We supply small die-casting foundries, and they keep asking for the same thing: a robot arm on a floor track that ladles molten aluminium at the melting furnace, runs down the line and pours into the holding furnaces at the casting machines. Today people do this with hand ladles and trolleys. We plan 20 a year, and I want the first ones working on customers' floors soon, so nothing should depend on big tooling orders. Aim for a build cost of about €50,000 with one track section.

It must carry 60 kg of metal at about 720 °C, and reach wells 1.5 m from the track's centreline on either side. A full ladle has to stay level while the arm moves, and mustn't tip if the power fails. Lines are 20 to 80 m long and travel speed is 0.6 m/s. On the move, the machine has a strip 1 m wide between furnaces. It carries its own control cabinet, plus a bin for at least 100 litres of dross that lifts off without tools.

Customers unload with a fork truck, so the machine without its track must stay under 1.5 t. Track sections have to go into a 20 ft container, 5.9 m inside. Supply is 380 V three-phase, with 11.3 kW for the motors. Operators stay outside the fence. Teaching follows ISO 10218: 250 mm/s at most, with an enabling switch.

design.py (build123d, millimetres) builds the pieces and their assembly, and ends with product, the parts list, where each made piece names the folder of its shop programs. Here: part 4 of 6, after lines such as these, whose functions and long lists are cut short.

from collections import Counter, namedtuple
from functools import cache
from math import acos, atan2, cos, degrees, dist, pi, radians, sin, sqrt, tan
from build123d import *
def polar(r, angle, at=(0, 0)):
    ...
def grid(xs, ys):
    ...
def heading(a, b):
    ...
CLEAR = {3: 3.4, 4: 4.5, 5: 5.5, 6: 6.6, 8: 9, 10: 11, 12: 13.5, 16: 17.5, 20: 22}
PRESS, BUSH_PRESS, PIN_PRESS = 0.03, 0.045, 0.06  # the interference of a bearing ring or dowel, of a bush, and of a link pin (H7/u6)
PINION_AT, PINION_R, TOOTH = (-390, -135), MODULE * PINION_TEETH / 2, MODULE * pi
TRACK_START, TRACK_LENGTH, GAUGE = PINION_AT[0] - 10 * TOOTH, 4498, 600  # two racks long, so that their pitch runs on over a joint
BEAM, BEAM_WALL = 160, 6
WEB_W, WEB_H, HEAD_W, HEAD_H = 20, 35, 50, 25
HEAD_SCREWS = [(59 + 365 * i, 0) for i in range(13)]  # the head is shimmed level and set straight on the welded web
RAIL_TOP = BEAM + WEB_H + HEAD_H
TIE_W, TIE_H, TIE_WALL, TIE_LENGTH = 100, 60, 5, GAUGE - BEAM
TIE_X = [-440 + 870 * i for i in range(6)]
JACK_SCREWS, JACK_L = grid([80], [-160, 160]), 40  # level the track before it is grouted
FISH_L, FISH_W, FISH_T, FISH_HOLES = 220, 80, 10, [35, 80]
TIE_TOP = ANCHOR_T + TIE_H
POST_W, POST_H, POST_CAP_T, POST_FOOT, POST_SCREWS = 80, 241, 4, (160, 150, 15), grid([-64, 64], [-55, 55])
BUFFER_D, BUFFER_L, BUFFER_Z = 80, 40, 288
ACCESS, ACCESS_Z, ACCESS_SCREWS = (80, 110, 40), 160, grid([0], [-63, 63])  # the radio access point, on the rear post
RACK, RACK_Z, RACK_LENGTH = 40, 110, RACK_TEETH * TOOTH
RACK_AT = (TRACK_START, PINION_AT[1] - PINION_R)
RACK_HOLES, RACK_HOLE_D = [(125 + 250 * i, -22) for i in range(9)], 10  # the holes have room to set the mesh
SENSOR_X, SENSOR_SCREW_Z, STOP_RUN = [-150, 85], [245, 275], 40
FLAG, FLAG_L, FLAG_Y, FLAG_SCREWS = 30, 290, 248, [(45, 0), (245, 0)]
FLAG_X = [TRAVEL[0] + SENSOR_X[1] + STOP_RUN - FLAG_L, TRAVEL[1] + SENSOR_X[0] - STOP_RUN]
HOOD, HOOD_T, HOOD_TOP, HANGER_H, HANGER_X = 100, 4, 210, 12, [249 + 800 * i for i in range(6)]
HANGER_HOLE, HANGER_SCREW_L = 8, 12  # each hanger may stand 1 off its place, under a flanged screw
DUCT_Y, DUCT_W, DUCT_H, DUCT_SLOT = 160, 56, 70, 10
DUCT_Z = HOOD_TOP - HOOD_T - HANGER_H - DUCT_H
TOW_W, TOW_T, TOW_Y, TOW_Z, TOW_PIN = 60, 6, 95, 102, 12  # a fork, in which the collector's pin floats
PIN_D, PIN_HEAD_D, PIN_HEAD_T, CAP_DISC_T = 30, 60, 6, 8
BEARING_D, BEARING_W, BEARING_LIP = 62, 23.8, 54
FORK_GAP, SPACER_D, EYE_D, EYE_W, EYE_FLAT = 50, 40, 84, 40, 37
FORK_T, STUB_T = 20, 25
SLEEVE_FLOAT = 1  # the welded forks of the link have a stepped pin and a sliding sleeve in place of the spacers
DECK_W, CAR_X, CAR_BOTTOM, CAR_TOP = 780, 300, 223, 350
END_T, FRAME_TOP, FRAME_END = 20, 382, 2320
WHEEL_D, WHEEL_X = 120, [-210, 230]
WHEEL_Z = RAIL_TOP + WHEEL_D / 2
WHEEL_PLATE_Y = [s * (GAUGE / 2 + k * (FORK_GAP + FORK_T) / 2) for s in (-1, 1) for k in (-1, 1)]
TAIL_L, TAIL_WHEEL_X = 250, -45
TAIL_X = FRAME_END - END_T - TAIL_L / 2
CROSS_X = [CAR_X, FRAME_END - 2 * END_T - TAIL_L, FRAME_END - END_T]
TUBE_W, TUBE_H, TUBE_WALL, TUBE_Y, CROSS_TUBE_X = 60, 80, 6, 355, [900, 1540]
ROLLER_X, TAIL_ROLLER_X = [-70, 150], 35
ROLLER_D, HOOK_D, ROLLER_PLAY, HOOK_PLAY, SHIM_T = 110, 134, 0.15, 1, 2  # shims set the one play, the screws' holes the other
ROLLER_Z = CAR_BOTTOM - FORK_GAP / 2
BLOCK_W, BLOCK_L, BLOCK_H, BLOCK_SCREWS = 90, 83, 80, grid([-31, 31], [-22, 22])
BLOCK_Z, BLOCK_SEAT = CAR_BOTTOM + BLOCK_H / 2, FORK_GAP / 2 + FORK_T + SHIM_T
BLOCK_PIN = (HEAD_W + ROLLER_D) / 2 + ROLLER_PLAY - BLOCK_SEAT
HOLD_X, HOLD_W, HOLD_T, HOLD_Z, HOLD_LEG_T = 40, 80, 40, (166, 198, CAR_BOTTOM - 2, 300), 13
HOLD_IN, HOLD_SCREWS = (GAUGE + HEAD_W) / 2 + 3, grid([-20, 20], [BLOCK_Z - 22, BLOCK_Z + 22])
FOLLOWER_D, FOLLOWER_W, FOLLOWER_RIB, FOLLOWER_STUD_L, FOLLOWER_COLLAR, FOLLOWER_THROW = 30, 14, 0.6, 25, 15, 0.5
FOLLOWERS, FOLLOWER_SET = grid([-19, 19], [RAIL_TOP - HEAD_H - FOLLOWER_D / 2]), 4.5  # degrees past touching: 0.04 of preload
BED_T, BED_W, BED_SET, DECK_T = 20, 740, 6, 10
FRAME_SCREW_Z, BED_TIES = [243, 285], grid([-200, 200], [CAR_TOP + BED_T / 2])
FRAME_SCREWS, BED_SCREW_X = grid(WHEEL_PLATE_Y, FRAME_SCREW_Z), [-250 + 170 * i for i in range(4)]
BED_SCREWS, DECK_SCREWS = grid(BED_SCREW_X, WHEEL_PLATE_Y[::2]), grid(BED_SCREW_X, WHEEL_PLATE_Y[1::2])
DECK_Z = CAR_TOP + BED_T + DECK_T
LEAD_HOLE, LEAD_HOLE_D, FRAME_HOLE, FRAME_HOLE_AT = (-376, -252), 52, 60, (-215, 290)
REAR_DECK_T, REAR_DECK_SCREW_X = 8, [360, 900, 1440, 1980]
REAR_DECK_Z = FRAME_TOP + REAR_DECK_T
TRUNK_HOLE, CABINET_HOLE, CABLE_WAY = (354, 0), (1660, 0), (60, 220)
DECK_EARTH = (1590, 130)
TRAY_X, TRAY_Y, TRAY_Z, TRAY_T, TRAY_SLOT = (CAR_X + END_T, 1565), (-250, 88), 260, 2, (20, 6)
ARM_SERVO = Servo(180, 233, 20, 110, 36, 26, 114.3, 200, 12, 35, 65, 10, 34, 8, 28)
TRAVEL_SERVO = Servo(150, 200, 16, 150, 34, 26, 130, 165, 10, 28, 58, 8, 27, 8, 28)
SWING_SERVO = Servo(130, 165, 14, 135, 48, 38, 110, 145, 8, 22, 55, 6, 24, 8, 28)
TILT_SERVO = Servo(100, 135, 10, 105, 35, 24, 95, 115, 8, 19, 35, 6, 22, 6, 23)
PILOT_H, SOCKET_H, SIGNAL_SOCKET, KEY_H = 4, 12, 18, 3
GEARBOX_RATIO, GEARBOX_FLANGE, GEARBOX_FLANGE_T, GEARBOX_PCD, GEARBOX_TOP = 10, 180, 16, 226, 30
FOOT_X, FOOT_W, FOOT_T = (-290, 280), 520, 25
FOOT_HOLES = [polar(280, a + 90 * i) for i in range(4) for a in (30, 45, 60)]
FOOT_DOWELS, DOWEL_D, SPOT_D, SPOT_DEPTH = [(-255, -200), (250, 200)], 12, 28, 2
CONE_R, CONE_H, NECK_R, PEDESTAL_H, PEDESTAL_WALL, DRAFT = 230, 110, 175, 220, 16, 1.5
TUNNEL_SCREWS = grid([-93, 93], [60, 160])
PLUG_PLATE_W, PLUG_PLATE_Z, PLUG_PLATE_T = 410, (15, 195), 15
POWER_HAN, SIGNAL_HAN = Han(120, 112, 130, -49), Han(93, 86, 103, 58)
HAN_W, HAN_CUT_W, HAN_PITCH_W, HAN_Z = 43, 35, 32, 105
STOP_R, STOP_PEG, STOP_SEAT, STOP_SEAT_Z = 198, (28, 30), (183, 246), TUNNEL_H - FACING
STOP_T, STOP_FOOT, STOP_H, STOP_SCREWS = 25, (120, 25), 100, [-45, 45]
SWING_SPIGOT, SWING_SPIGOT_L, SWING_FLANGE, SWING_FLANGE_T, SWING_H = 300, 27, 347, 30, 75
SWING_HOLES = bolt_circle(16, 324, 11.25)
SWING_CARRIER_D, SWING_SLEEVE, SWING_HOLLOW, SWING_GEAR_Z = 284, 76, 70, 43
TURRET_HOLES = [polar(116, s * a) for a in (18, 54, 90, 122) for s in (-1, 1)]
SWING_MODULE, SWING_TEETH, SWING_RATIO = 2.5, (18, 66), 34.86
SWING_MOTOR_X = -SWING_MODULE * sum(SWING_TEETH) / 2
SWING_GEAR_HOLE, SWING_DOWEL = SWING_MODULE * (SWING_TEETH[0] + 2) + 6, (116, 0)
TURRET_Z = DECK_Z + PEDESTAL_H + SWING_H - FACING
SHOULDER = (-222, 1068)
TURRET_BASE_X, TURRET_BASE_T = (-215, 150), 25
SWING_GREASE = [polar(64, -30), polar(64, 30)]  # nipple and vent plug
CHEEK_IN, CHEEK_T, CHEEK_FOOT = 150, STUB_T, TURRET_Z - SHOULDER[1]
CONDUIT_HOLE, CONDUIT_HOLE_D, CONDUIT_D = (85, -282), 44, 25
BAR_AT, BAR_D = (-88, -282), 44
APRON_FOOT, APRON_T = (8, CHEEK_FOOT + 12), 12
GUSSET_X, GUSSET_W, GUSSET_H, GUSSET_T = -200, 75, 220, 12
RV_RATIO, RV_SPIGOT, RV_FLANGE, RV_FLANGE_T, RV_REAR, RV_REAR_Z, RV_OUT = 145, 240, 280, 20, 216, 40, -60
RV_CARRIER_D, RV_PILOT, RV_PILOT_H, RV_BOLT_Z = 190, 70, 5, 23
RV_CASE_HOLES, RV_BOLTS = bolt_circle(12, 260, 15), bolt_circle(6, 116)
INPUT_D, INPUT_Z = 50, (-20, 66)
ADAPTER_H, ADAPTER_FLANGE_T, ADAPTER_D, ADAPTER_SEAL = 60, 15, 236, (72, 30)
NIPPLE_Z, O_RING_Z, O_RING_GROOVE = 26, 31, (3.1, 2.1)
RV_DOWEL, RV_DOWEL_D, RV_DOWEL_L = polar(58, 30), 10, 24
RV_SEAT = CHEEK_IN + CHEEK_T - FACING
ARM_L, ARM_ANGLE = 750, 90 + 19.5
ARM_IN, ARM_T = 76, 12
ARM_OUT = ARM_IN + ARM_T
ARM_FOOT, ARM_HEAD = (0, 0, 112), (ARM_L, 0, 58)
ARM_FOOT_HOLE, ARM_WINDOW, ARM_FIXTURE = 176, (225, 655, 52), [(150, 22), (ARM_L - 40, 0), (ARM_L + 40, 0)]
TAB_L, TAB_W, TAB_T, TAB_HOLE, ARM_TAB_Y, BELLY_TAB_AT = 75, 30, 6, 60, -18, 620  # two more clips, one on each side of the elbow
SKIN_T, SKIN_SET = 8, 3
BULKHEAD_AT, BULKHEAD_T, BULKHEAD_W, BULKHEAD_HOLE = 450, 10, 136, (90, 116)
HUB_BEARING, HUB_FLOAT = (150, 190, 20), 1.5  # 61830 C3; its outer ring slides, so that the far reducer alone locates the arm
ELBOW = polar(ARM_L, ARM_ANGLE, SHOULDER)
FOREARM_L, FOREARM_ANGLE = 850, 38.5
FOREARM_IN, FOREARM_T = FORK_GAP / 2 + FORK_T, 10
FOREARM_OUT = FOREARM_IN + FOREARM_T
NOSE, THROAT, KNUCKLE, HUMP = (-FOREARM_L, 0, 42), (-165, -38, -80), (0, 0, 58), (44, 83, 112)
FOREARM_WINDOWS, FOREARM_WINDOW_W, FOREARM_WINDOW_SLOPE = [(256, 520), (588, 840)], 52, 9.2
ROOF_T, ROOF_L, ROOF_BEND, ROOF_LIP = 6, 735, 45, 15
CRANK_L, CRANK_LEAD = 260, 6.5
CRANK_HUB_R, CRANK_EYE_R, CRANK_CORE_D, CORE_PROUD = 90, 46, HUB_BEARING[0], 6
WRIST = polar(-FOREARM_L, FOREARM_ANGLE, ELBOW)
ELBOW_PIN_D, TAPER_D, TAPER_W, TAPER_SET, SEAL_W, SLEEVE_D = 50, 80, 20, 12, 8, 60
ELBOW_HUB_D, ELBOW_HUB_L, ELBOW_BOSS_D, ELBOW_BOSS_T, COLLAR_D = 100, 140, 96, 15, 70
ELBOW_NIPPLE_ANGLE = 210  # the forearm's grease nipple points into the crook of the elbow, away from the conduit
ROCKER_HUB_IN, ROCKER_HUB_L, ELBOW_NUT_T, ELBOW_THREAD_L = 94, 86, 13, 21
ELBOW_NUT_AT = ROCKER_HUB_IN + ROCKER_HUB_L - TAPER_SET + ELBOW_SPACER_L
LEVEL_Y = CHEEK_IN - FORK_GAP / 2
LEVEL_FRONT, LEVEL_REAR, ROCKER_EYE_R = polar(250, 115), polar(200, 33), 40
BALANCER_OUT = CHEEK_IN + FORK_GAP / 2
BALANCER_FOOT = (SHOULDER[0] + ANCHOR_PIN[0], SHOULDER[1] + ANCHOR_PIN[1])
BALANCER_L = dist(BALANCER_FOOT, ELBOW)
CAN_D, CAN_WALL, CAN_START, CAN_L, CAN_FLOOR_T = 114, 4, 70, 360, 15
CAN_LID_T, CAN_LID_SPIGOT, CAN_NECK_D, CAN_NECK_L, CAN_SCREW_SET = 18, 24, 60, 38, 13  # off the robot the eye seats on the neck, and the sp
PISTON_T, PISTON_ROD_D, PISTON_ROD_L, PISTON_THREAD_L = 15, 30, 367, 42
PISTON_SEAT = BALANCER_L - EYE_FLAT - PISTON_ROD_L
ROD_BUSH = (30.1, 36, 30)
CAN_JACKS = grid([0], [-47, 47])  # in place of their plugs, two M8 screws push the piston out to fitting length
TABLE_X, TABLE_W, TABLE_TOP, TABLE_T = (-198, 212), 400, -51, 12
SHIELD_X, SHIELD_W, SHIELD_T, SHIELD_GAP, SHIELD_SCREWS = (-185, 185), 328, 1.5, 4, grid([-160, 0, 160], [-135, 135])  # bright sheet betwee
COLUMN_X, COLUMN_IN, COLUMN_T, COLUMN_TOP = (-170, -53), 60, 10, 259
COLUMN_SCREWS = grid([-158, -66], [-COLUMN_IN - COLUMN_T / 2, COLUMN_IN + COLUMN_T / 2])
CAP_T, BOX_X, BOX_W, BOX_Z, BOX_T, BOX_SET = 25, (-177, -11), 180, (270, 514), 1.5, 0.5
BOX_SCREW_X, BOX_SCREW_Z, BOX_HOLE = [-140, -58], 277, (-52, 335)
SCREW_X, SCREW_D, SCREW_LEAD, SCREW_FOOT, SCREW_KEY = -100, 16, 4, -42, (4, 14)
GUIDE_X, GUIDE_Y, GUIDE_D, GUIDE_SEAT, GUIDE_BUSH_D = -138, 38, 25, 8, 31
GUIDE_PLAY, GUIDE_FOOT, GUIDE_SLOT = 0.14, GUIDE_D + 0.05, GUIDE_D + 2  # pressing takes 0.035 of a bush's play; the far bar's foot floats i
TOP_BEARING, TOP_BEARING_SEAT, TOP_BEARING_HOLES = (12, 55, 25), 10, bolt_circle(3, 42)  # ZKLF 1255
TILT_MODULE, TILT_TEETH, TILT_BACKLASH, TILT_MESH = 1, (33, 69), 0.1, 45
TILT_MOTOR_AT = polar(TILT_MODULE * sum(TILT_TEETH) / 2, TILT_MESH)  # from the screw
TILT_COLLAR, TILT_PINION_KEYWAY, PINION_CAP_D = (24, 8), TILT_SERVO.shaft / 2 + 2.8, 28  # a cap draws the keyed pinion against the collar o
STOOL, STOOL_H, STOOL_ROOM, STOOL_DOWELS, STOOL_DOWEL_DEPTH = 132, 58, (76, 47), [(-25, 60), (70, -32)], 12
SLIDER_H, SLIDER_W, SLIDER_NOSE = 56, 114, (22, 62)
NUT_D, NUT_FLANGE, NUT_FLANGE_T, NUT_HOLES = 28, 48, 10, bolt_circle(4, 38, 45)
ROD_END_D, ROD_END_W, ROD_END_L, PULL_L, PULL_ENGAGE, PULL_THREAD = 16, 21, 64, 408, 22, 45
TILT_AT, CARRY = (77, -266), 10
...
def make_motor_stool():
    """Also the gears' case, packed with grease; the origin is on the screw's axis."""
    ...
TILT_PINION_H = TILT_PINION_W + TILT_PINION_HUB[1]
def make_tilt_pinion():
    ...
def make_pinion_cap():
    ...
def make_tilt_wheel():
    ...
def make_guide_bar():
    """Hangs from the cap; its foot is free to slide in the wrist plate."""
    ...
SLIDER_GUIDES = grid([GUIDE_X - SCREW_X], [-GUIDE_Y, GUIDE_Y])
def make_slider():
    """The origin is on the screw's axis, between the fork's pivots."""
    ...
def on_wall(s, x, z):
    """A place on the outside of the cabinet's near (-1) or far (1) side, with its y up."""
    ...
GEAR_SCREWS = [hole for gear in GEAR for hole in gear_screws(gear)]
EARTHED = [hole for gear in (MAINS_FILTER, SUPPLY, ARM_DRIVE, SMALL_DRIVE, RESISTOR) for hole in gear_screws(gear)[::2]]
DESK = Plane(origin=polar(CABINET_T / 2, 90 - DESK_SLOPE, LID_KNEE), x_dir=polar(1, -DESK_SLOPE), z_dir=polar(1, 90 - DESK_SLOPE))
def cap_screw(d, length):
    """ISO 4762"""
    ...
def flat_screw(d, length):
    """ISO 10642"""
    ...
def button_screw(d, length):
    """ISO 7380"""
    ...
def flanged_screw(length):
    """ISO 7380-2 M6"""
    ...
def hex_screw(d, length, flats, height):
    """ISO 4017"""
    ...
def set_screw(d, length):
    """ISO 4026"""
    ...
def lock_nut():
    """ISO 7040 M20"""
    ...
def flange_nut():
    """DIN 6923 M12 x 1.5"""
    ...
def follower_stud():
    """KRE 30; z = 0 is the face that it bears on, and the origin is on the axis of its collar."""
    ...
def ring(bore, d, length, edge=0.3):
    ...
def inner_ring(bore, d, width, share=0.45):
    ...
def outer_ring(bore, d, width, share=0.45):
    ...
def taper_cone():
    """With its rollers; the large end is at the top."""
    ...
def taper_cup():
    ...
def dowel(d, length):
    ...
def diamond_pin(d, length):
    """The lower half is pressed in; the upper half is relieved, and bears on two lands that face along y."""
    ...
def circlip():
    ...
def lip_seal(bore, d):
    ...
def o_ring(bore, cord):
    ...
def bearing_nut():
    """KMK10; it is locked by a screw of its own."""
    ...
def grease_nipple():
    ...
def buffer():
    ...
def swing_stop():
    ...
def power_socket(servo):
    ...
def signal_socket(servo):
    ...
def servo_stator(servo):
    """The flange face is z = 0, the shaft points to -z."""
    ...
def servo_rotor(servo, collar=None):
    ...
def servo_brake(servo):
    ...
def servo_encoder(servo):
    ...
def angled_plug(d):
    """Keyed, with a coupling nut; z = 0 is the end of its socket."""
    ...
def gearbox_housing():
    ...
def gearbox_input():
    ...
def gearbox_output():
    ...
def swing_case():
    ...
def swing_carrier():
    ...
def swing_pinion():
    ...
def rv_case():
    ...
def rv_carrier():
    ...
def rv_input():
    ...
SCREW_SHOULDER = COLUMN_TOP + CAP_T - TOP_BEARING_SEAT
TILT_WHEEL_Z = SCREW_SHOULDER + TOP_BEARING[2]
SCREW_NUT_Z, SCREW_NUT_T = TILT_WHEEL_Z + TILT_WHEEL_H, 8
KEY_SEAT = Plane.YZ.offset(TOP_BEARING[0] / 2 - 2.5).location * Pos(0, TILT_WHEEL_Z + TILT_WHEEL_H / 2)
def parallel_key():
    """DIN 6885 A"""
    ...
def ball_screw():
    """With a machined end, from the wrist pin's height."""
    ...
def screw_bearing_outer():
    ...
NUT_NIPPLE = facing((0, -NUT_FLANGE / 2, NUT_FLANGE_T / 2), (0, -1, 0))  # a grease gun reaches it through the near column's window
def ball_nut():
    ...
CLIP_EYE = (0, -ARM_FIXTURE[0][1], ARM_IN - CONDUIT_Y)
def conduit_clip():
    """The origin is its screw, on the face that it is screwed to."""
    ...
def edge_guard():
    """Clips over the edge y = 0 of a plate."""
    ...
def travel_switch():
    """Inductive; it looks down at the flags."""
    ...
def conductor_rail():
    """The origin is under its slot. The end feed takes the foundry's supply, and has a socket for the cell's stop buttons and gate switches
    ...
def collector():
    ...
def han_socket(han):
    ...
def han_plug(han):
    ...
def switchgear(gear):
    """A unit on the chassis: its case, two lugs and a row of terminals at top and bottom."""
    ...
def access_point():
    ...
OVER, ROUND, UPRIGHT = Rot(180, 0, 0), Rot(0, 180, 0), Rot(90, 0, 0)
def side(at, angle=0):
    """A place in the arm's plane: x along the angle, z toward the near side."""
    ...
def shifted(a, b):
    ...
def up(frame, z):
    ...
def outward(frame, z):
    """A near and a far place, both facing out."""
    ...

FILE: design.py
def seated(frame, z):
    """A place on the frame's axis that faces away from its origin."""
    return outward(frame, abs(z))[z < 0]


def twins(frame, z, t):
    """A near and a far plate of one outline."""
    return [up(frame, z), up(frame, -z - t)]


def pattern(frame, points, z=0):
    return [frame * Pos(x, y, z) for x, y in points]


def clocking(at, z, centre=(0, 0)):
    """The place of a diamond pin: its lands face across the line from the centre."""
    return Pos(*at, z) * Rot(0, 0, heading(centre, at))


def cross(x, frame=Pos()):
    """A place that faces along the track: its x is across, its y up."""
    return frame * Plane.YZ.offset(x).location


CRANK_PIN = polar(CRANK_L, FOREARM_ANGLE + CRANK_LEAD, SHOULDER)
TILT = shifted(WRIST, TILT_AT)
PULL_LOW, PULL_HIGH = shifted(WRIST, PULL_FOOT), shifted(WRIST, (SCREW_X, SLIDER_Z))

turret, arm, crank = side(SHOULDER), side(SHOULDER, ARM_ANGLE), side(SHOULDER, FOREARM_ANGLE + CRANK_LEAD)
forearm, rocker, wrist_side, yoke = side(ELBOW, FOREARM_ANGLE), side(ELBOW), side(WRIST), side(TILT, -CARRY)
link = side(CRANK_PIN, ARM_ANGLE)
rear_rod = up(side(shifted(SHOULDER, LEVEL_REAR), ARM_ANGLE), -LEVEL_Y)
front_rod = up(side(shifted(WRIST, LEVEL_FRONT), FOREARM_ANGLE), -LEVEL_Y)
balancer = up(side(BALANCER_FOOT, heading(BALANCER_FOOT, ELBOW)), BALANCER_OUT)
can = balancer * Rot(0, 90, 0)
pull_rod = side(PULL_LOW, heading(PULL_LOW, PULL_HIGH))
wrist = Pos(WRIST[0], 0, WRIST[1])
table, column_cap, ball_axis = up(wrist, TABLE_TOP - TABLE_T), up(wrist, COLUMN_TOP), wrist * Pos(SCREW_X, 0)
slider = up(ball_axis, SLIDER_Z)
pedestal, swing, turret_base = Pos(0, 0, DECK_Z), Pos(0, 0, DECK_Z + PEDESTAL_H), Pos(0, 0, TURRET_Z)
plug_plate = cross(FOOT_X[1], pedestal)
gearbox, collector_at = Pos(*PINION_AT, DECK_Z), Pos(CROSS_TUBE_X[1], DUCT_Y, DUCT_Z)
racks, rear_deck = pattern(Pos(*RACK_AT, RACK_Z), grid([0, RACK_LENGTH], [0])), Pos(0, 0, FRAME_TOP)
dross_bin = Pos(BIN_X, 0, REAR_DECK_Z + BIN_FOOT_H)
cabinet = Pos(CABINET_X, 0, REAR_DECK_Z + PLINTH_H)
chassis, desk = cross(CHASSIS_X + CHASSIS_T, cabinet), cabinet * UPRIGHT * DESK.location
front, entry = cross(CABINET_D, cabinet), cabinet * Pos(CABINET_HOLE[0] - CABINET_X, 0, FLOOR_T)
studs_at = [front * Pos(*PANEL_EARTH) * ROUND, desk * Pos(*LID_EARTH, -CABINET_T) * ROUND]
lugs_at = [*pattern(chassis, EARTHED, LUG_T), *studs_at, rear_deck * Pos(*DECK_EARTH, REAR_DECK_T)]
switch_at = cabinet * Pos(SWITCH_AT[0], -CABINET_W / 2, SWITCH_AT[1]) * UPRIGHT
fans_at = [cabinet * Pos(0, y, z) * Rot(0, 0, -90) * UPRIGHT for y, z in FAN_AT]
hinges_at = pattern(cabinet, grid([0], HINGE_Y), CABINET_H)
filters_at = [cabinet * on_wall(s, *FILTER_AT) * Pos(0, 0, -CABINET_T) * ROUND for s in (-1, 1)]
antenna_at, key_switch_at, pendant_socket_at, holder_at = (cabinet * on_wall(1, *at) for at in (ANTENNA_AT, KEY_SWITCH_AT, PENDANT_SOCKET_AT, PENDANT_AT))
pendant_plug = up(pendant_socket_at, PENDANT_SOCKET[1]) * Rot(0, 0, -90)
entries = [entry, rear_deck * Pos(*TRUNK_HOLE, REAR_DECK_T)]
door_hinges_at = [front * Pos(CABINET_W / 2, z) * Rot(0, 0, 180) for z in DOOR_HINGE_Z]
# The outer faces of side wall and door, under the hinges' screws
door_screws_at = [h * at for leaf in (Pos(0, 0, -DOOR_HINGE_SET) * Rot(0, -90, 0), Pos(DOOR_HINGE_SET, 0, CABINET_T)) for h in door_hinges_at for at in pattern(leaf, grid([0], HINGE_SCREWS))]
posts_at = [Pos(x, 0, TIE_TOP) for x in (TIE_X[0], TIE_X[-1])]
access_at = posts_at[1] * Pos(0, POST_W / 2, POST_FOOT[2] + ACCESS_Z) * UPRIGHT * ROUND
travel_switches_at = [Pos(x, WHEEL_PLATE_Y[2] - FORK_T / 2) * UPRIGHT for x in SENSOR_X]
flags_at = [Pos(x, FLAG_Y, BEAM + FLAG / 2) for x in FLAG_X]
rails = [Pos(TRACK_START, y) for y in across(GAUGE)]
fishplates_at = [Pos(TRACK_START + TRACK_LENGTH, s * (GAUGE + BEAM) / 2, BEAM / 2) * Rot(-90 * s, 0, 0) for s in (-1, 1)]
# The outer faces of the plates that the wheel plates are screwed to
frame_faces = [cross(-CAR_X) * ROUND, cross(CROSS_X[0] + END_T), cross(CROSS_X[1]) * ROUND, cross(FRAME_END)]

# The near reducer turns the crank, the far one the lower arm
reducers = [up(turret, RV_SEAT), up(turret * ROUND, RV_SEAT)]
carriers = [up(crank, RV_SEAT), up(arm * OVER, RV_SEAT)]
adapters = [up(place, RV_FLANGE_T) for place in reducers]
arm_motors = [up(place, ADAPTER_H) for place in adapters]
travel_motor = up(gearbox, GEARBOX_TOP)
swing_motor = turret_base * Pos(SWING_MOTOR_X, 0, TURRET_BASE_T) * Rot(0, 0, -90)
stool, screw_at = up(ball_axis, COLUMN_TOP + CAP_T), ball_axis * Rot(0, 0, TILT_MESH)
tilt_motor = stool * Pos(*TILT_MOTOR_AT, STOOL_H)
tilt_pinion = ball_axis * Pos(*TILT_MOTOR_AT, COLUMN_TOP + CAP_T + STOOL_H - TILT_COLLAR[1] - TILT_PINION_H) * Rot(0, 0, TILT_MESH)
gland = wrist * facing((BOX_HOLE[0], -BOX_W / 2, BOX_HOLE[1]), (0, -1, 0))
# Each motor's place, its kind, and the turn of its plugs
motors = [(arm_motors[0], ARM_SERVO, 0), (arm_motors[1], ARM_SERVO, 180), (travel_motor, TRAVEL_SERVO, -90), (swing_motor, SWING_SERVO, 0), (tilt_motor, TILT_SERVO, -90)]
power_plugs = [place * power_socket(servo) * Rot(0, 0, turn) for place, servo, turn in motors]
signal_plugs = [place * signal_socket(servo) * Rot(0, 0, turn) for place, servo, turn in motors]
signal_plugs[2] *= Rot(0, 0, 90)
signal_plugs[4] *= Rot(0, 0, 90)
MOTOR_BODIES = ["turret", "turret", "carriage", "turret", "wrist"]

# A pivot: the middle of its bearing, with +z toward the circlip; the bodies of pin and bearing; its pin; the faces of head and cap
Pivot = namedtuple("Pivot", "at fixed turning pin head cap")
GAP = FORK_GAP / 2
WHEELS, ROLLERS = [f"wheel {i + 1}" for i in range(6)], [f"roller {i + 1}" for i in range(7)]
RUNNING = len(WHEELS + ROLLERS)
wheels_at = [place for x in WHEEL_X + [TAIL_X + TAIL_WHEEL_X] for place in outward(side((x, WHEEL_Z)), -GAUGE / 2)]
# A roller: its x, its rail, inside (-1) or outside (1), and its shims
ROLLER_SEATS = [(x, -1, out, 1) for out in (-1, 1) for x in (ROLLER_X[0], TAIL_X + TAIL_ROLLER_X)] + [(ROLLER_X[1], -1, 1, 2)] + [(x, 1, 1, 2) for x in ROLLER_X]
blocks_at = [Pos(x, s * (GAUGE / 2 + out * (BLOCK_SEAT + (shims - 1) * SHIM_T)), BLOCK_Z) * Rot(0, 0, 90 * s * out) for x, s, out, shims in ROLLER_SEATS]
rollers_at = [at * Pos(BLOCK_PIN, 0, ROLLER_Z - BLOCK_Z) for at in blocks_at]
brackets_at = [up(side((HOLD_X, 0)) * turn, HOLD_IN) for turn in (Pos(), ROUND)]
collars_at = [place * Rot(0, 0, turn) for at in brackets_at for place, turn in zip(pattern(at, FOLLOWERS), (FOLLOWER_SET, 180 - FOLLOWER_SET))]
followers_at = [at * Pos(FOLLOWER_THROW, 0) for at in collars_at]
UNDER_RAIL = [f"follower {i + 1}" for i in range(len(followers_at))]
pivots = [
    *[Pivot(at, "carriage", name, "Fork pin", GAP + FORK_T, -GAP - FORK_T) for at, name in zip(wheels_at, WHEELS)],
    *[Pivot(at, "carriage", name, "Roller pin", -GAP, GAP + BLOCK_H) for at, name in zip(rollers_at, ROLLERS)],
    Pivot(link * OVER, "crank", "link", "Link pin", GAP + FORK_T, -GAP - FORK_T - SLEEVE_FLOAT),
    Pivot(link * Pos(ARM_L, 0) * ROUND, "forearm", "link", "Link pin", GAP + FORK_T, -GAP - FORK_T - SLEEVE_FLOAT),
    Pivot(rear_rod * OVER, "turret", "rear rod", "Stub pin", GAP + STUB_T, -GAP),
    Pivot(rear_rod * Pos(ARM_L, 0) * ROUND, "rocker", "rear rod", "Stub pin", GAP + STUB_T, -GAP),
    Pivot(front_rod * Pos(FOREARM_L, 0) * ROUND, "rocker", "front rod", "Stub pin", GAP + STUB_T, -GAP),
    Pivot(balancer * OVER, "turret", "can", "Stub pin", GAP + STUB_T, -GAP),
    Pivot(balancer * Pos(BALANCER_L, 0) * ROUND, "lower arm", "piston", "Elbow pin", GAP, -GAP),
    Pivot(front_rod * OVER, "wrist", "front rod", "Wrist pin", GAP, None),
    *[Pivot(at, "forearm", "wrist", "Wrist pin", GAP, None) for at in reversed(outward(side(WRIST, -90), FOREARM_OUT + GAP))],  # the far one locates, the near one floats
]
eyes = pivots[RUNNING:]
spaced = [p for p in pivots if p.pin != "Link pin"]
wheel_caps = [seated(p.at, p.cap) for p in pivots[:RUNNING]] + [Pos(*PINION_AT, RACK_Z) * OVER]
pin_caps = [seated(p.at, p.cap) for p in eyes if p.cap]
taper_hubs = [(forearm * Rot(0, 0, ELBOW_NIPPLE_ANGLE), ELBOW_HUB_L), (up(rocker, -ROCKER_HUB_IN - ROCKER_HUB_L / 2) * Rot(0, 0, 160), ROCKER_HUB_L)]
tapers_at = [place for frame, length in taper_hubs for place in outward(frame, length / 2 - TAPER_SET - TAPER_W)]
dowels_at = [*[at * clocking(RV_DOWEL, RV_OUT) for at in carriers], crank * clocking(RV_DOWEL, FOREARM_IN + CORE_PROUD) * OVER, swing * clocking(SWING_DOWEL, SWING_H) * OVER]
arm_skin = Pos(*tangent(ARM_HEAD, ARM_FOOT)[1]) * Rot(0, 0, tangent(ARM_HEAD, ARM_FOOT)[2] - 90) * UPRIGHT * Pos(0, 0, SKIN_SET)
rod_fork = pull_rod * Pos(PULL_L, 0) * Rot(0, 0, 180)
belly = forearm * Pos(*NOSE_BOTTOM) * Rot(0, 0, BELLY_WAY + 90)
window_sill = forearm * Pos(*NOSE[:2]) * Rot(0, 0, FOREARM_WINDOW_SLOPE) * Pos(0, -FOREARM_WINDOW_W / 2, FOREARM_IN + FOREARM_T / 2)
tabs_at = [arm * Pos(BULKHEAD_AT - 5, -BULKHEAD_HOLE[0] / 2, ARM_TAB_Y) * Rot(-90, 0, 0), belly * Pos(BELLY_TAB_AT, SKIN_SET + ROOF_T, -CLIP_EYE[2] - TAB_T) * Rot(0, 0, 90)]
clips_at = [arm * Pos(*ARM_FIXTURE[0], -ARM_IN), *[at * Pos(TAB_HOLE, 0, TAB_T) * Rot(0, 0, turn) for at, turn in zip(tabs_at, (0, -90))]]

placed, bodies, counted = {}, {"track": []}, Counter()


def put(name, piece, body, *places):
    """The copies of a piece; body names what they all move with, or what each does."""
    for i, place in enumerate(places):
        counted[name] += 1
        placed[f"{name}-{counted[name]}"] = place
        bodies.setdefault(body if isinstance(body, str) else body[i], []).append(f"{name}-{counted[name]}")
    return [place * piece for place in places]


def pins(name, piece):
    mine = [p for p in pivots if p.pin == name]
    return put(name, piece, [p.fixed for p in mine], *[seated(p.at, p.head) for p in mine])


def gear(name, unit):
    return put(name, switchgear(unit), "carriage", *pattern(chassis, unit.places))


if __name__ == "__main__":
    assembly = Compound(children=[
        *put("Anchor plate", make_anchor_plate(), "track", *[Pos(x, 0) for x in TIE_X]),  # Anchor plate
        *put("Tie", make_tie(), "track", *[Pos(x, 0, TIE_TOP - TIE_H / 2) * Rot(0, 0, 90) for x in TIE_X]),  # Tie
        *put("Jack screw", hex_screw(16, JACK_L, 24, 10), "track", *[p for x in TIE_X for p in pattern(Pos(x, 0), JACK_SCREWS, JACK_L)]),  # Jack screw
        *put("Track beam", make_track_beam(), "track", rails[0] * Pos(TRACK_LENGTH, 0, BEAM / 2) * Rot(0, 0, 180), up(rails[1], BEAM / 2)),  # Track beam
        *put("Fishplate", make_fishplate(), "track", *fishplates_at),  # Fishplate
        *put("Fishplate screw", cap_screw(10, 20), "track", *[at * Pos(-x, 0, FISH_T) for at in fishplates_at for x in FISH_HOLES]),  # Fishplate screw
        *put("Rail web", make_rail_web(), "track", *[up(rail, BEAM + WEB_H / 2) for rail in rails]),  # Rail web
        *put("Rail head", make_rail_head(), "track", *[up(rail, RAIL_TOP - HEAD_H / 2) for rail in rails]),  # Rail head
        *put("Rail screw", flat_screw(10, 45), "track", *[p for rail in rails for p in pattern(rail, HEAD_SCREWS, RAIL_TOP)]),  # Rail screw
        *put("Rack ledge", make_rack_ledge(), "track", racks[0]),  # Rack ledge
        *put("Rack", make_rack(), "track", *racks),  # Rack
        *put("Rack screw", cap_screw(8, 60), "track", *[p for rack in racks for p in pattern(rack, RACK_HOLES, RACK)]),  # Rack screw
        *put("Switch flag", make_switch_flag(), "track", *flags_at),  # Switch flag
        *put("Flag screw", flat_screw(6, 40), "track", *[p for at in flags_at for p in pattern(at, FLAG_SCREWS, FLAG / 2)]),  # Flag screw
        *put("Post foot", make_post_foot(), "track", *posts_at),  # Post foot
        *put("Stop post", make_stop_post(), "track", *[up(post, POST_FOOT[2]) for post in posts_at]),  # Stop post
        *put("Post cap", make_post_cap(), "track", *[up(post, POST_FOOT[2] + POST_H) for post in posts_at]),  # Post cap
        *put("Post screw", cap_screw(12, 90), "track", *[p for at in posts_at for p in pattern(at, POST_SCREWS, POST_FOOT[2])]),  # Post screw
        *put("Access point", access_point(), "track", access_at),  # Access point
        *put("Access point screw", cap_screw(4, 8), "track", *pattern(access_at, ACCESS_SCREWS, LUG_T)),  # Access point screw
        *put("Conductor hood", make_conductor_hood(), "track", Pos(TRACK_START, TIE_LENGTH / 2, HOOD_TOP) * OVER),  # Conductor hood
        *put("Conductor rail", conductor_rail(), "track", Pos(TRACK_START, DUCT_Y, DUCT_Z)),  # Conductor rail
        *put("Conductor screw", flanged_screw(HANGER_SCREW_L), "track", *pattern(Pos(TRACK_START, DUCT_Y), grid(HANGER_X, [0]), HOOD_TOP)),  # Conductor screw
        *put("Collector", collector(), "collector", collector_at),  # Collector
        *put("Tow arm", make_tow_arm(), "carriage", Pos(CROSS_TUBE_X[1], TOW_Y + TOW_T / 2, TOW_Z) * UPRIGHT),  # Tow arm
        *put("Front plate", make_front_plate(), "carriage", cross(-CAR_X)),  # Front plate
        *put("Wheel plate", make_wheel_plate(), "carriage", *[Pos(0, y + FORK_T / 2) * UPRIGHT for y in WHEEL_PLATE_Y]),  # Wheel plate
        *put("Cross plate", make_cross_plate(), "carriage", *[cross(x) for x in CROSS_X]),  # Cross plate
        *put("Side tube", make_side_tube(), "carriage", *[Pos(SIDE_TUBE_X[0], y, FRAME_TOP - TUBE_H / 2) for y in (-TUBE_Y, TUBE_Y)]),  # Side tube
        *put("Cross tube", make_cross_tube(), "carriage", *[Pos(x, 0, FRAME_TOP - TUBE_H / 2) * Rot(0, 0, 90) for x in CROSS_TUBE_X]),  # Cross tube
        *put("Cable tray", make_cable_tray(), "carriage", cross(TRAY_X[0])),  # Cable tray
        *put("Tail wheel plate", make_tail_wheel_plate(), "carriage", *[Pos(TAIL_X, y + FORK_T / 2) * UPRIGHT for y in WHEEL_PLATE_Y]),  # Tail wheel plate
        *put("Frame screw", cap_screw(10, 40), "carriage", *[p for face in frame_faces for p in pattern(face, FRAME_SCREWS)], *pattern(frame_faces[1], BED_TIES)),  # Frame screw
        *put("Roller block", make_roller_block(), "carriage", *blocks_at),  # Roller block
        *put("Roller shim", make_roller_shim(), "carriage", *[cross(-SHIM_T * (i + 1), at) for at, (*_, shims) in zip(blocks_at, ROLLER_SEATS) for i in range(shims)]),  # Roller shim
        *put("Roller screw", cap_screw(12, 100), "carriage", *[p for at in blocks_at for p in pattern(cross(BLOCK_L, at), BLOCK_SCREWS)]),  # Roller screw
        *put("Follower bracket", make_follower_bracket(), "carriage", *brackets_at),  # Follower bracket
        *put("Bracket screw", cap_screw(12, 40), "carriage", *[p for at in brackets_at for p in pattern(at, HOLD_SCREWS, HOLD_T)]),  # Bracket screw
        *put("Follower stud", follower_stud(), "carriage", *collars_at),  # Follower stud
        *put("Follower ring", ring(16.03, FOLLOWER_D, FOLLOWER_W), UNDER_RAIL, *[up(at, -FOLLOWER_W - FOLLOWER_RIB) for at in followers_at]),  # Follower ring
        *put("Follower nut", flange_nut(), "carriage", *[up(at, HOLD_LEG_T) for at in followers_at]),  # Follower nut
        *put("Frame grommet", ring(FRAME_HOLE - 8, FRAME_HOLE + PRESS, END_T, 1), "carriage", cross(CROSS_X[0]) * Pos(*FRAME_HOLE_AT)),  # Frame grommet
        *put("Deck grommet", ring(LEAD_HOLE_D - 8, LEAD_HOLE_D + PRESS, BED_T + DECK_T, 1), "carriage", Pos(*LEAD_HOLE, CAR_TOP)),  # Deck grommet
        *put("Wheel", make_wheel(), WHEELS, *wheels_at),  # Wheel
        *put("Side roller", make_side_roller(), ROLLERS, *rollers_at),  # Side roller
        *put("Buffer", buffer(), "carriage", facing((-CAR_X, 0, BUFFER_Z), (-1, 0, 0)), facing((FRAME_END, 0, BUFFER_Z), (1, 0, 0))),  # Buffer
        *put("Travel switch", travel_switch(), "carriage", *travel_switches_at),  # Travel switch
        *put("Travel switch screw", cap_screw(5, 40), "carriage", *[p for at in travel_switches_at for p in pattern(at, grid([0], SENSOR_SCREW_Z), 30)]),  # Travel switch screw
        *put("Bed plate", make_bed_plate(), "carriage", Pos(0, 0, CAR_TOP)),  # Bed plate
        *put("Bed screw", flat_screw(10, 40), "carriage", *pattern(pedestal, BED_SCREWS, -DECK_T)),  # Bed screw
        *put("Robot deck", make_robot_deck(), "carriage", Pos(0, 0, CAR_TOP + BED_T)),  # Robot deck
        *put("Deck screw", cap_screw(10, 50), "carriage", *pattern(pedestal, DECK_SCREWS)),  # Deck screw
        *put("Rear deck", make_rear_deck(), "carriage", rear_deck),  # Rear deck
        *put("Rear deck screw", flat_screw(6, 16), "carriage", *pattern(rear_deck, REAR_DECK_SCREWS, REAR_DECK_T)),  # Rear deck screw
        *put("Travel gearbox", gearbox_housing(), "carriage", gearbox),  # Travel gearbox
        *put("Gearbox input", gearbox_input(), "travel rotor", gearbox),  # Gearbox input
        *put("Gearbox output", gearbox_output(), "pinion", gearbox),  # Gearbox output
        *put("Gearbox screw", cap_screw(10, 45), "carriage", *pattern(pedestal, GEARBOX_HOLES, GEARBOX_FLANGE_T)),  # Gearbox screw
        *put("Pinion", make_pinion(), "pinion", Pos(*PINION_AT, RACK_Z)),  # Pinion
        *put("Pedestal", make_pedestal(), "carriage", pedestal),  # Pedestal
        *put("Pedestal dowel", dowel(DOWEL_D, 50), "carriage", *pattern(pedestal, FOOT_DOWELS, -DECK_T - BED_T)),  # Pedestal dowel
        *put("Pedestal screw", cap_screw(16, 55), "carriage", *pattern(pedestal, FOOT_HOLES, FOOT_T - SPOT_DEPTH)),  # Pedestal screw
        *put("Stop block", make_stop_block(), "carriage", cross(STOP_R - STOP_T / 2, up(pedestal, STOP_SEAT_Z))),  # Stop block
        *put("Stop block screw", cap_screw(12, 45), "carriage", *pattern(pedestal, grid([STOP_R], STOP_SCREWS), STOP_SEAT_Z + STOP_FOOT[1])),  # Stop block screw
        *put("Plug plate", make_plug_plate(), "carriage", plug_plate),  # Plug plate
        *put("Plug plate screw", cap_screw(8, 30), "carriage", *pattern(plug_plate, TUNNEL_SCREWS, PLUG_PLATE_T)),  # Plug plate screw
        *put("Harness socket", han_socket(POWER_HAN), "carriage", plug_plate * Pos(POWER_HAN.y, HAN_Z, PLUG_PLATE_T)),  # Harness socket
        *put("Signal socket", han_socket(SIGNAL_HAN), "carriage", plug_plate * Pos(SIGNAL_HAN.y, HAN_Z, PLUG_PLATE_T)),  # Signal socket
        *put("Socket screw", cap_screw(4, 12), "carriage", *pattern(plug_plate, HAN_SCREWS, PLUG_PLATE_T + 5)),  # Socket screw
        *put("Harness plug", han_plug(POWER_HAN), "carriage", plug_plate * Pos(POWER_HAN.y, HAN_Z, PLUG_PLATE_T + 24)),  # Harness plug
        *put("Signal plug", han_plug(SIGNAL_HAN), "carriage", plug_plate * Pos(SIGNAL_HAN.y, HAN_Z, PLUG_PLATE_T + 24)),  # Signal plug
        *put("Swing reducer case", swing_case(), "carriage", swing),  # Swing reducer case

        *put("Swing reducer carrier", swing_carrier(), "turret", swing),  # Swing reducer carrier
        *put("Swing centre gear", ring(SWING_SLEEVE + 0.1, SWING_MODULE * SWING_TEETH[1] - 0.5, 25), "swing gear", up(swing, SWING_GEAR_Z)),  # Swing centre gear
        *put("Swing input gear", swing_pinion(), "swing rotor", swing_motor),  # Swing input gear
        *put("Swing gear screw", cap_screw(8, 20), "swing rotor", up(swing_motor, -SWING_SERVO.reach - 5) * OVER),  # Swing gear screw
        *put("Swing case screw", cap_screw(12, 50), "carriage", *pattern(swing, SWING_HOLES, SWING_FLANGE_T)),  # Swing case screw
        *put("Turret base", make_turret_base(), "turret", turret_base),  # Turret base
        *put("Turret screw", cap_screw(16, 50), "turret", *pattern(turret_base, TURRET_HOLES, TURRET_BASE_T)),  # Turret screw
        *put("Swing stop", swing_stop(), "turret", turret_base * Pos(-STOP_R, 0) * OVER),  # Swing stop
        *put("Reducer dowel", diamond_pin(RV_DOWEL_D, RV_DOWEL_L), ["crank", "lower arm", "crank", "turret"], *[up(p, -RV_DOWEL_L / 2) for p in dowels_at]),  # Reducer dowel
        *put("Near cheek", make_near_cheek(), "turret", up(turret, CHEEK_IN)),  # Near cheek
        *put("Far cheek", make_far_cheek(), "turret", up(turret * OVER, CHEEK_IN)),  # Far cheek
        *put("Turret bar", make_turret_bar(), "turret", turret * Pos(*BAR_AT)),  # Turret bar
        *put("Apron", make_apron(), "turret", up(side(shifted(SHOULDER, APRON_FOOT), heading(APRON_FOOT, BAR_AT)) * UPRIGHT, -APRON_T / 2)),  # Apron
        *put("Gusset", make_gusset(), "turret", *[up(Pos(GUSSET_X, s * CHEEK_IN, TURRET_Z + TURRET_BASE_T) * Rot(0, 0, -90 * s) * UPRIGHT, -GUSSET_T / 2) for s in (-1, 1)]),  # Gusset
        *put("Balancer lug", make_balancer_lug(), "turret", up(turret, CHEEK_IN - STUB_T)),  # Balancer lug
        *put("Arm reducer case", rv_case(), "turret", *reducers),  # Arm reducer case
        *put("Arm reducer carrier", rv_carrier(), ["crank", "lower arm"], *carriers),  # Arm reducer carrier
        *put("Arm input gear", rv_input(), ["elbow rotor", "shoulder rotor"], *reducers),  # Arm input gear
        *put("Input gear screw", cap_screw(8, 50), ["elbow rotor", "shoulder rotor"], *[up(p, INPUT_Z[0]) * OVER for p in reducers]),  # Input gear screw
        *put("Reducer O-ring", o_ring(211, 2.5), "turret", *[up(p, O_RING_Z) for p in reducers]),  # Reducer O-ring
        *put("Motor adapter", make_motor_adapter(), "turret", *adapters),  # Motor adapter
        *put("Input seal", lip_seal(INPUT_D, ADAPTER_SEAL[0]), "turret", *[up(p, ADAPTER_SEAL[1] + SEAL_W) * OVER for p in adapters]),  # Input seal
        *put("Grease nipple", grease_nipple(), 3 * ["turret"] + ["forearm", "rocker", "slider"], *[p * GREASE_PORTS[0] for p in adapters], turret_base * Pos(*SWING_GREASE[0], TURRET_BASE_T), *[at * HUB_NIPPLE for at, _ in taper_hubs], up(slider, SLIDER_H / 2) * NUT_NIPPLE),  # Grease nipple
        *put("Grease plug", button_screw(6, 8), "turret", *[p * GREASE_PORTS[1] for p in adapters], turret_base * Pos(*SWING_GREASE[1], TURRET_BASE_T)),  # Grease plug
        *put("Cheek grommet", ring(CONDUIT_HOLE_D - 6, CONDUIT_HOLE_D + PRESS, CHEEK_T, 1), "turret", *outward(turret * Pos(*CONDUIT_HOLE), CHEEK_IN)),  # Cheek grommet
        *put("Adapter screw", cap_screw(12, 55), "turret", *[p for at in adapters for p in pattern(at, RV_CASE_HOLES, ADAPTER_FLANGE_T)]),  # Adapter screw
        *put("Arm motor", servo_stator(ARM_SERVO), "turret", *arm_motors),  # Arm motor
        *put("Arm motor rotor", servo_rotor(ARM_SERVO), ["elbow rotor", "shoulder rotor"], *arm_motors),  # Arm motor rotor
        *put("Arm motor brake", servo_brake(ARM_SERVO), "turret", *[up(p, ARM_SERVO.stator) for p in arm_motors]),  # Arm motor brake
        *put("Arm motor encoder", servo_encoder(ARM_SERVO), "turret", *[up(p, ARM_SERVO.stator + ARM_SERVO.brake) for p in arm_motors]),  # Arm motor encoder
        *put("Arm motor screw", cap_screw(12, 40), "turret", *[p for at in arm_motors for p in pattern(at, motor_holes(ARM_SERVO), ARM_SERVO.flange)]),  # Arm motor screw
        *put("Travel motor", servo_stator(TRAVEL_SERVO), "carriage", travel_motor),  # Travel motor
        *put("Travel motor rotor", servo_rotor(TRAVEL_SERVO), "travel rotor", travel_motor),  # Travel motor rotor
        *put("Travel motor brake", servo_brake(TRAVEL_SERVO), "carriage", up(travel_motor, TRAVEL_SERVO.stator)),  # Travel motor brake
        *put("Travel motor encoder", servo_encoder(TRAVEL_SERVO), "carriage", up(travel_motor, TRAVEL_SERVO.stator + TRAVEL_SERVO.brake)),  # Travel motor encoder
        *put("Travel motor screw", cap_screw(10, 35), "carriage", *pattern(travel_motor, motor_holes(TRAVEL_SERVO), TRAVEL_SERVO.flange)),  # Travel motor screw
        *put("Swing motor", servo_stator(SWING_SERVO), "turret", swing_motor),  # Swing motor
        *put("Swing motor rotor", servo_rotor(SWING_SERVO), "swing rotor", swing_motor),  # Swing motor rotor
        *put("Swing motor brake", servo_brake(SWING_SERVO), "turret", up(swing_motor, SWING_SERVO.stator)),  # Swing motor brake
        *put("Swing motor encoder", servo_encoder(SWING_SERVO), "turret", up(swing_motor, SWING_SERVO.stator + SWING_SERVO.brake)),  # Swing motor encoder
        *put("Swing motor screw", cap_screw(8, 30), "turret", *pattern(swing_motor, motor_holes(SWING_SERVO), SWING_SERVO.flange)),  # Swing motor screw
        *put("Power plug", angled_plug(ARM_SERVO.socket), MOTOR_BODIES, *power_plugs[:4]),  # Power plug
        *put("Small plug", angled_plug(SIGNAL_SOCKET), MOTOR_BODIES, *signal_plugs),  # Small plug
        *put("Tilt plug", angled_plug(TILT_SERVO.socket), "wrist", power_plugs[4]),  # Tilt plug
        *put("Arm side", make_arm_side(), "lower arm", up(arm, -ARM_OUT)),  # Arm side
        *put("Near arm side", make_near_arm_side(), "lower arm", up(arm, ARM_IN)),  # Near arm side
        *put("Arm front", make_arm_front(), "lower arm", arm * arm_skin),  # Arm front
        *put("Arm back", make_arm_back(), "lower arm", arm * OVER * arm_skin),  # Arm back
        *put("Arm bulkhead", make_arm_bulkhead(), "lower arm", cross(BULKHEAD_AT, arm)),  # Arm bulkhead
        *put("Clip tab", make_clip_tab(), ["lower arm", "forearm"], *tabs_at),  # Clip tab
        *put("Conduit clip", conduit_clip(), 2 * ["lower arm"] + ["forearm"], *clips_at),  # Conduit clip
        *put("Clip screw", button_screw(6, 20), "lower arm", arm * Pos(*ARM_FIXTURE[0], -ARM_OUT) * OVER),  # Clip screw
        *put("Tab screw", button_screw(6, 16), ["lower arm", "forearm"], *[up(at, -TAB_T) * OVER for at in clips_at[1:]]),  # Tab screw
        *put("Arm hub", make_arm_hub(), "lower arm", up(arm * OVER, ARM_OUT)),  # Arm hub
        *put("Arm screw", cap_screw(16, 110), "lower arm", *pattern(carriers[1], RV_BOLTS, RV_BOLT_Z)),  # Arm screw
        *put("Arm ring", make_arm_ring(), "lower arm", up(arm, ARM_OUT)),  # Arm ring
        *put("Hub bearing outer", outer_ring(*HUB_BEARING), "lower arm", up(arm, ARM_OUT + HUB_FLOAT)),  # Hub bearing outer
        *put("Hub bearing inner", inner_ring(*HUB_BEARING), "crank", up(arm, ARM_OUT + HUB_FLOAT)),  # Hub bearing inner
        *put("Elbow boss", make_elbow_boss(), "lower arm", up(rocker, ARM_OUT)),  # Elbow boss
        *put("Crank plate", make_crank_plate(), "crank", *twins(crank, GAP, FORK_T)),  # Crank plate
        *put("Crank core", make_crank_core(), "crank", crank),  # Crank core
        *put("Crank hub", make_crank_hub(), "crank", crank),  # Crank hub
        *put("Crank screw", cap_screw(16, 180), "crank", *pattern(carriers[0], RV_BOLTS, RV_BOLT_Z)),  # Crank screw
        *put("Link tube", make_link_tube(), "link", link * Rot(0, 90, 0)),  # Link tube
        *put("Rear rod tube", make_rear_rod_tube(), "rear rod", rear_rod * Rot(0, 90, 0)),  # Rear rod tube
        *put("Front rod tube", make_front_rod_tube(), "front rod", front_rod * Rot(0, 90, 0)),  # Front rod tube
        *put("Eye", make_eye(), [p.turning for p in eyes], *[p.at for p in eyes[:-1]]),  # Eye
        *put("Floating eye", make_floating_eye(), "wrist", eyes[-1].at),  # Floating eye
        *put("Pivot bearing outer", outer_ring(PIN_D, BEARING_D, BEARING_W), [p.turning for p in pivots], *[up(p.at, -BEARING_W / 2) for p in pivots[:-2]]),  # Pivot bearing outer
        *put("Pivot bearing inner", inner_ring(PIN_D, BEARING_D, BEARING_W), [p.fixed for p in pivots], *[up(p.at, -BEARING_W / 2) for p in pivots[:-2]]),  # Pivot bearing inner
        *put("Wrist bearing outer", outer_ring(PIN_D, BEARING_D, BEARING_W), "wrist", *[up(p.at, -BEARING_W / 2) for p in pivots[-2:]]),  # Wrist bearing outer
        *put("Wrist bearing inner", inner_ring(PIN_D, BEARING_D, BEARING_W), "forearm", *[up(p.at, -BEARING_W / 2) for p in pivots[-2:]]),  # Wrist bearing inner
        *put("Circlip", circlip(), [p.turning for p in pivots], *[up(p.at, BEARING_W / 2) for p in pivots[:-1]]),  # Circlip
        *put("Pivot spacer", make_pivot_spacer(), [p.fixed for p in spaced for _ in range(2)], *[at for p in spaced for at in outward(p.at, BEARING_W / 2)]),  # Pivot spacer
        *pins("Fork pin", make_fork_pin()),  # Fork pin
        *pins("Link pin", make_link_pin()),  # Link pin
        *put("Link sleeve", make_link_sleeve(), [p.fixed for p in eyes[:2]], *[seated(p.at, -BEARING_W / 2) for p in eyes[:2]]),  # Link sleeve
        *pins("Roller pin", make_roller_pin()),  # Roller pin
        *pins("Stub pin", make_stub_pin()),  # Stub pin
        *pins("Wrist pin", make_wrist_pin()),  # Wrist pin
        *put("Wrist pin screw", cap_screw(12, 80), [p.fixed for p in pivots[-3:]], *[up(p.at, p.head + PIN_HEAD_T) for p in pivots[-3:]]),  # Wrist pin screw
        *put("Wheel cap", make_pin_cap(), RUNNING * ["carriage"] + ["pinion"], *wheel_caps),  # Wheel cap
        *put("Wheel cap screw", flat_screw(10, 25), RUNNING * ["carriage"] + ["pinion"], *[up(p, CAP_DISC_T) for p in wheel_caps]),  # Wheel cap screw
        *put("Pin cap", make_pin_cap(), [p.fixed for p in eyes], *pin_caps),  # Pin cap
        *put("Pin cap screw", flat_screw(10, 25), [p.fixed for p in eyes], *[up(p, CAP_DISC_T) for p in pin_caps]),  # Pin cap screw
        *put("Forearm side", make_forearm_side(), "forearm", *twins(forearm, FOREARM_IN, FOREARM_T)),  # Forearm side
        *put("Forearm roof", make_forearm_roof(), "forearm", forearm * Pos(*HUMP[:2]) * Rot(0, 0, ROOF_WAY - 90)),  # Forearm roof
        *put("Forearm belly", make_forearm_belly(), "forearm", up(belly * Rot(-90, 0, 0), SKIN_SET)),  # Forearm belly
        *put("Edge guard", edge_guard(), "forearm", window_sill),  # Edge guard
        *put("Tail lug", make_tail_lug(), "forearm", *twins(forearm, GAP, FORK_T)),  # Tail lug
        *put("Nose boss", make_nose_boss(), "forearm", *outward(wrist_side, -FOREARM_IN)),  # Nose boss
        *put("Forearm hub", make_forearm_hub(), "forearm", taper_hubs[0][0]),  # Forearm hub
        *put("Rocker hub", make_rocker_hub(), "rocker", taper_hubs[1][0]),  # Rocker hub
        *put("Rocker plate", make_rocker_plate(), "rocker", up(rocker, -CHEEK_IN - STUB_T)),  # Rocker plate
        *put("Taper cup", taper_cup(), 2 * ["forearm"] + 2 * ["rocker"], *tapers_at),  # Taper cup
        *put("Taper cone", taper_cone(), "lower arm", *tapers_at),  # Taper cone
        *put("Elbow seal", lip_seal(SLEEVE_D, TAPER_D), 2 * ["forearm"] + 2 * ["rocker"], *[up(p, TAPER_W + 2 + SEAL_W) * OVER for p in tapers_at]),  # Elbow seal
        *put("Elbow spacer", make_elbow_spacer(), "lower arm", up(tapers_at[0], TAPER_W), up(tapers_at[3], TAPER_W)),  # Elbow spacer
        *put("Elbow sleeve", make_elbow_sleeve(), "lower arm", up(tapers_at[1], TAPER_W)),  # Elbow sleeve
        *put("Forearm distance sleeve", make_forearm_distance_sleeve(), "lower arm", tapers_at[0] * OVER),  # Forearm distance sleeve
        *put("Rocker distance sleeve", make_rocker_distance_sleeve(), "lower arm", tapers_at[2] * OVER),  # Rocker distance sleeve
        *put("Elbow pin", make_elbow_pin(), "lower arm", rocker),  # Elbow pin
        *put("Elbow nut", bearing_nut(), "lower arm", up(rocker * OVER, ELBOW_NUT_AT)),  # Elbow nut
        *put("Balancer floor", make_balancer_floor(), "can", up(can, CAN_START)),  # Balancer floor
        *put("Balancer plug", set_screw(8, 10), "can", *[p * OVER for p in pattern(can, CAN_JACKS, CAN_START - CAN_FLOOR_T)]),  # Balancer plug
        *put("Balancer can", make_balancer_can(), "can", up(can, CAN_START)),  # Balancer can
        *put("Balancer lid", make_balancer_lid(), "can", up(can, CAN_START + CAN_L)),  # Balancer lid
        *put("Balancer bush", ring(ROD_BUSH[0], ROD_BUSH[1] + BUSH_PRESS, ROD_BUSH[2]), "can", up(can, CAN_START + CAN_L + CAN_LID_T + CAN_NECK_L - ROD_BUSH[2])),  # Balancer bush
        *put("Balancer screw", button_screw(8, 16), "can", *[can * p for p in can_screws(CAN_START + CAN_L - CAN_SCREW_SET)]),  # Balancer screw
        *put("Balancer rod", make_balancer_rod(), "piston", up(can, PISTON_SEAT)),  # Balancer rod
        *put("Balancer piston", make_balancer_piston(), "piston", up(can, PISTON_SEAT)),  # Balancer piston
        *put("Piston nut", lock_nut(), "piston", up(can, PISTON_SEAT - PISTON_T) * OVER),  # Piston nut
        *put("Balancer spring", make_balancer_spring(), "can", up(can, PISTON_SEAT)),  # Balancer spring
        *put("Wrist plate", make_wrist_plate(), "wrist", table),  # Wrist plate
        *put("Shield spacer", ring(CLEAR[6], 16, SHIELD_GAP), "wrist", *pattern(table, SHIELD_SCREWS, -SHIELD_GAP)),  # Shield spacer
        *put("Heat shield", make_heat_shield(), "wrist", up(table, -SHIELD_GAP - SHIELD_T)),  # Heat shield
        *put("Shield screw", button_screw(6, 16), "wrist", *[p * OVER for p in pattern(table, SHIELD_SCREWS, -SHIELD_GAP - SHIELD_T)]),  # Shield screw
        *put("Near column", make_near_column(), "wrist", up(wrist_side, COLUMN_IN)),  # Near column
        *put("Far column", make_far_column(), "wrist", up(wrist_side, -COLUMN_IN - COLUMN_T)),  # Far column
        *put("Column face", make_column_face(), "wrist", cross(COLUMN_X[0] + 2, wrist) * Rot(0, 0, 90)),  # Column face
        *put("Rod boss", make_rod_boss(), "wrist", up(wrist_side * Pos(*LEVEL_FRONT) * OVER, COLUMN_IN + COLUMN_T)),  # Rod boss
        *put("Column cap", make_column_cap(), "wrist", column_cap),  # Column cap
        *put("Column screw", cap_screw(6, 30), "wrist", *pattern(column_cap, COLUMN_SCREWS, CAP_T - 7)),  # Column screw
        *put("Guide bar", make_guide_bar(), "wrist", *pattern(table, GUIDES)),  # Guide bar
        *put("Guide screw", cap_screw(8, 25), "wrist", *pattern(column_cap, GUIDES, CAP_T - 9)),  # Guide screw
        *put("Top bearing outer", screw_bearing_outer(), "wrist", up(ball_axis, SCREW_SHOULDER)),  # Top bearing outer
        *put("Top bearing inner", inner_ring(*TOP_BEARING, 0.25), "tilt screw", up(ball_axis, SCREW_SHOULDER)),  # Top bearing inner
        *put("Top bearing screw", cap_screw(6, 35), "wrist", *pattern(ball_axis, TOP_BEARING_HOLES, TILT_WHEEL_Z)),  # Top bearing screw
        *put("Ball screw", ball_screw(), "tilt screw", screw_at),  # Ball screw
        *put("Tilt key", parallel_key(), "tilt screw", screw_at * KEY_SEAT),  # Tilt key
        *put("Tilt wheel", make_tilt_wheel(), "tilt screw", up(screw_at, TILT_WHEEL_Z)),  # Tilt wheel
        *put("Ball screw locknut", ring(12, 22, SCREW_NUT_T), "tilt screw", up(ball_axis, SCREW_NUT_Z)),  # Ball screw locknut
        *put("Tilt pinion", make_tilt_pinion(), "tilt rotor", tilt_pinion),  # Tilt pinion
        *put("Pinion cap", make_pinion_cap(), "tilt rotor", tilt_pinion * OVER),  # Pinion cap
        *put("Pinion screw", flat_screw(TILT_SERVO.tap, 20), "tilt rotor", up(tilt_pinion * OVER, CAP_DISC_T)),  # Pinion screw
        *put("Motor stool", make_motor_stool(), "wrist", stool),  # Motor stool
        *put("Stool dowel", dowel(6, 20), "wrist", stool * Pos(*STOOL_DOWELS[0], -10)),  # Stool dowel
        *put("Stool diamond pin", diamond_pin(6, 20), "wrist", stool * clocking(STOOL_DOWELS[1], -10, STOOL_DOWELS[0])),  # Stool diamond pin
        *put("Tilt motor", servo_stator(TILT_SERVO), "wrist", tilt_motor),  # Tilt motor
        *put("Tilt motor rotor", servo_rotor(TILT_SERVO, TILT_COLLAR), "tilt rotor", tilt_motor * Rot(0, 0, TILT_MESH)),  # Tilt motor rotor
        *put("Tilt motor brake", servo_brake(TILT_SERVO), "wrist", up(tilt_motor, TILT_SERVO.stator)),  # Tilt motor brake
        *put("Tilt motor encoder", servo_encoder(TILT_SERVO), "wrist", up(tilt_motor, TILT_SERVO.stator + TILT_SERVO.brake)),  # Tilt motor encoder
        *put("Tilt motor screw", cap_screw(8, 90), "wrist", *pattern(stool, STOOL_SCREWS, STOOL_H + TILT_SERVO.flange)),  # Tilt motor screw
        *put("Short motor screw", cap_screw(8, 20), "wrist", stool * Pos(*SHORT_SCREW, STOOL_H + TILT_SERVO.flange)),  # Short motor screw
        *put("Slider", make_slider(), "slider", slider),  # Slider
        *put("Guide bush", ring(GUIDE_D + GUIDE_PLAY, GUIDE_BUSH_D + BUSH_PRESS, 50), "slider", *pattern(slider, SLIDER_GUIDES, SLIDER_H / 2 - 50)),  # Guide bush
        *put("Ball nut", ball_nut(), "slider", up(slider, SLIDER_H / 2)),  # Ball nut
        *put("Ball nut screw", cap_screw(5, 20), "slider", *pattern(slider, NUT_HOLES, SLIDER_H / 2 + NUT_FLANGE_T)),  # Ball nut screw
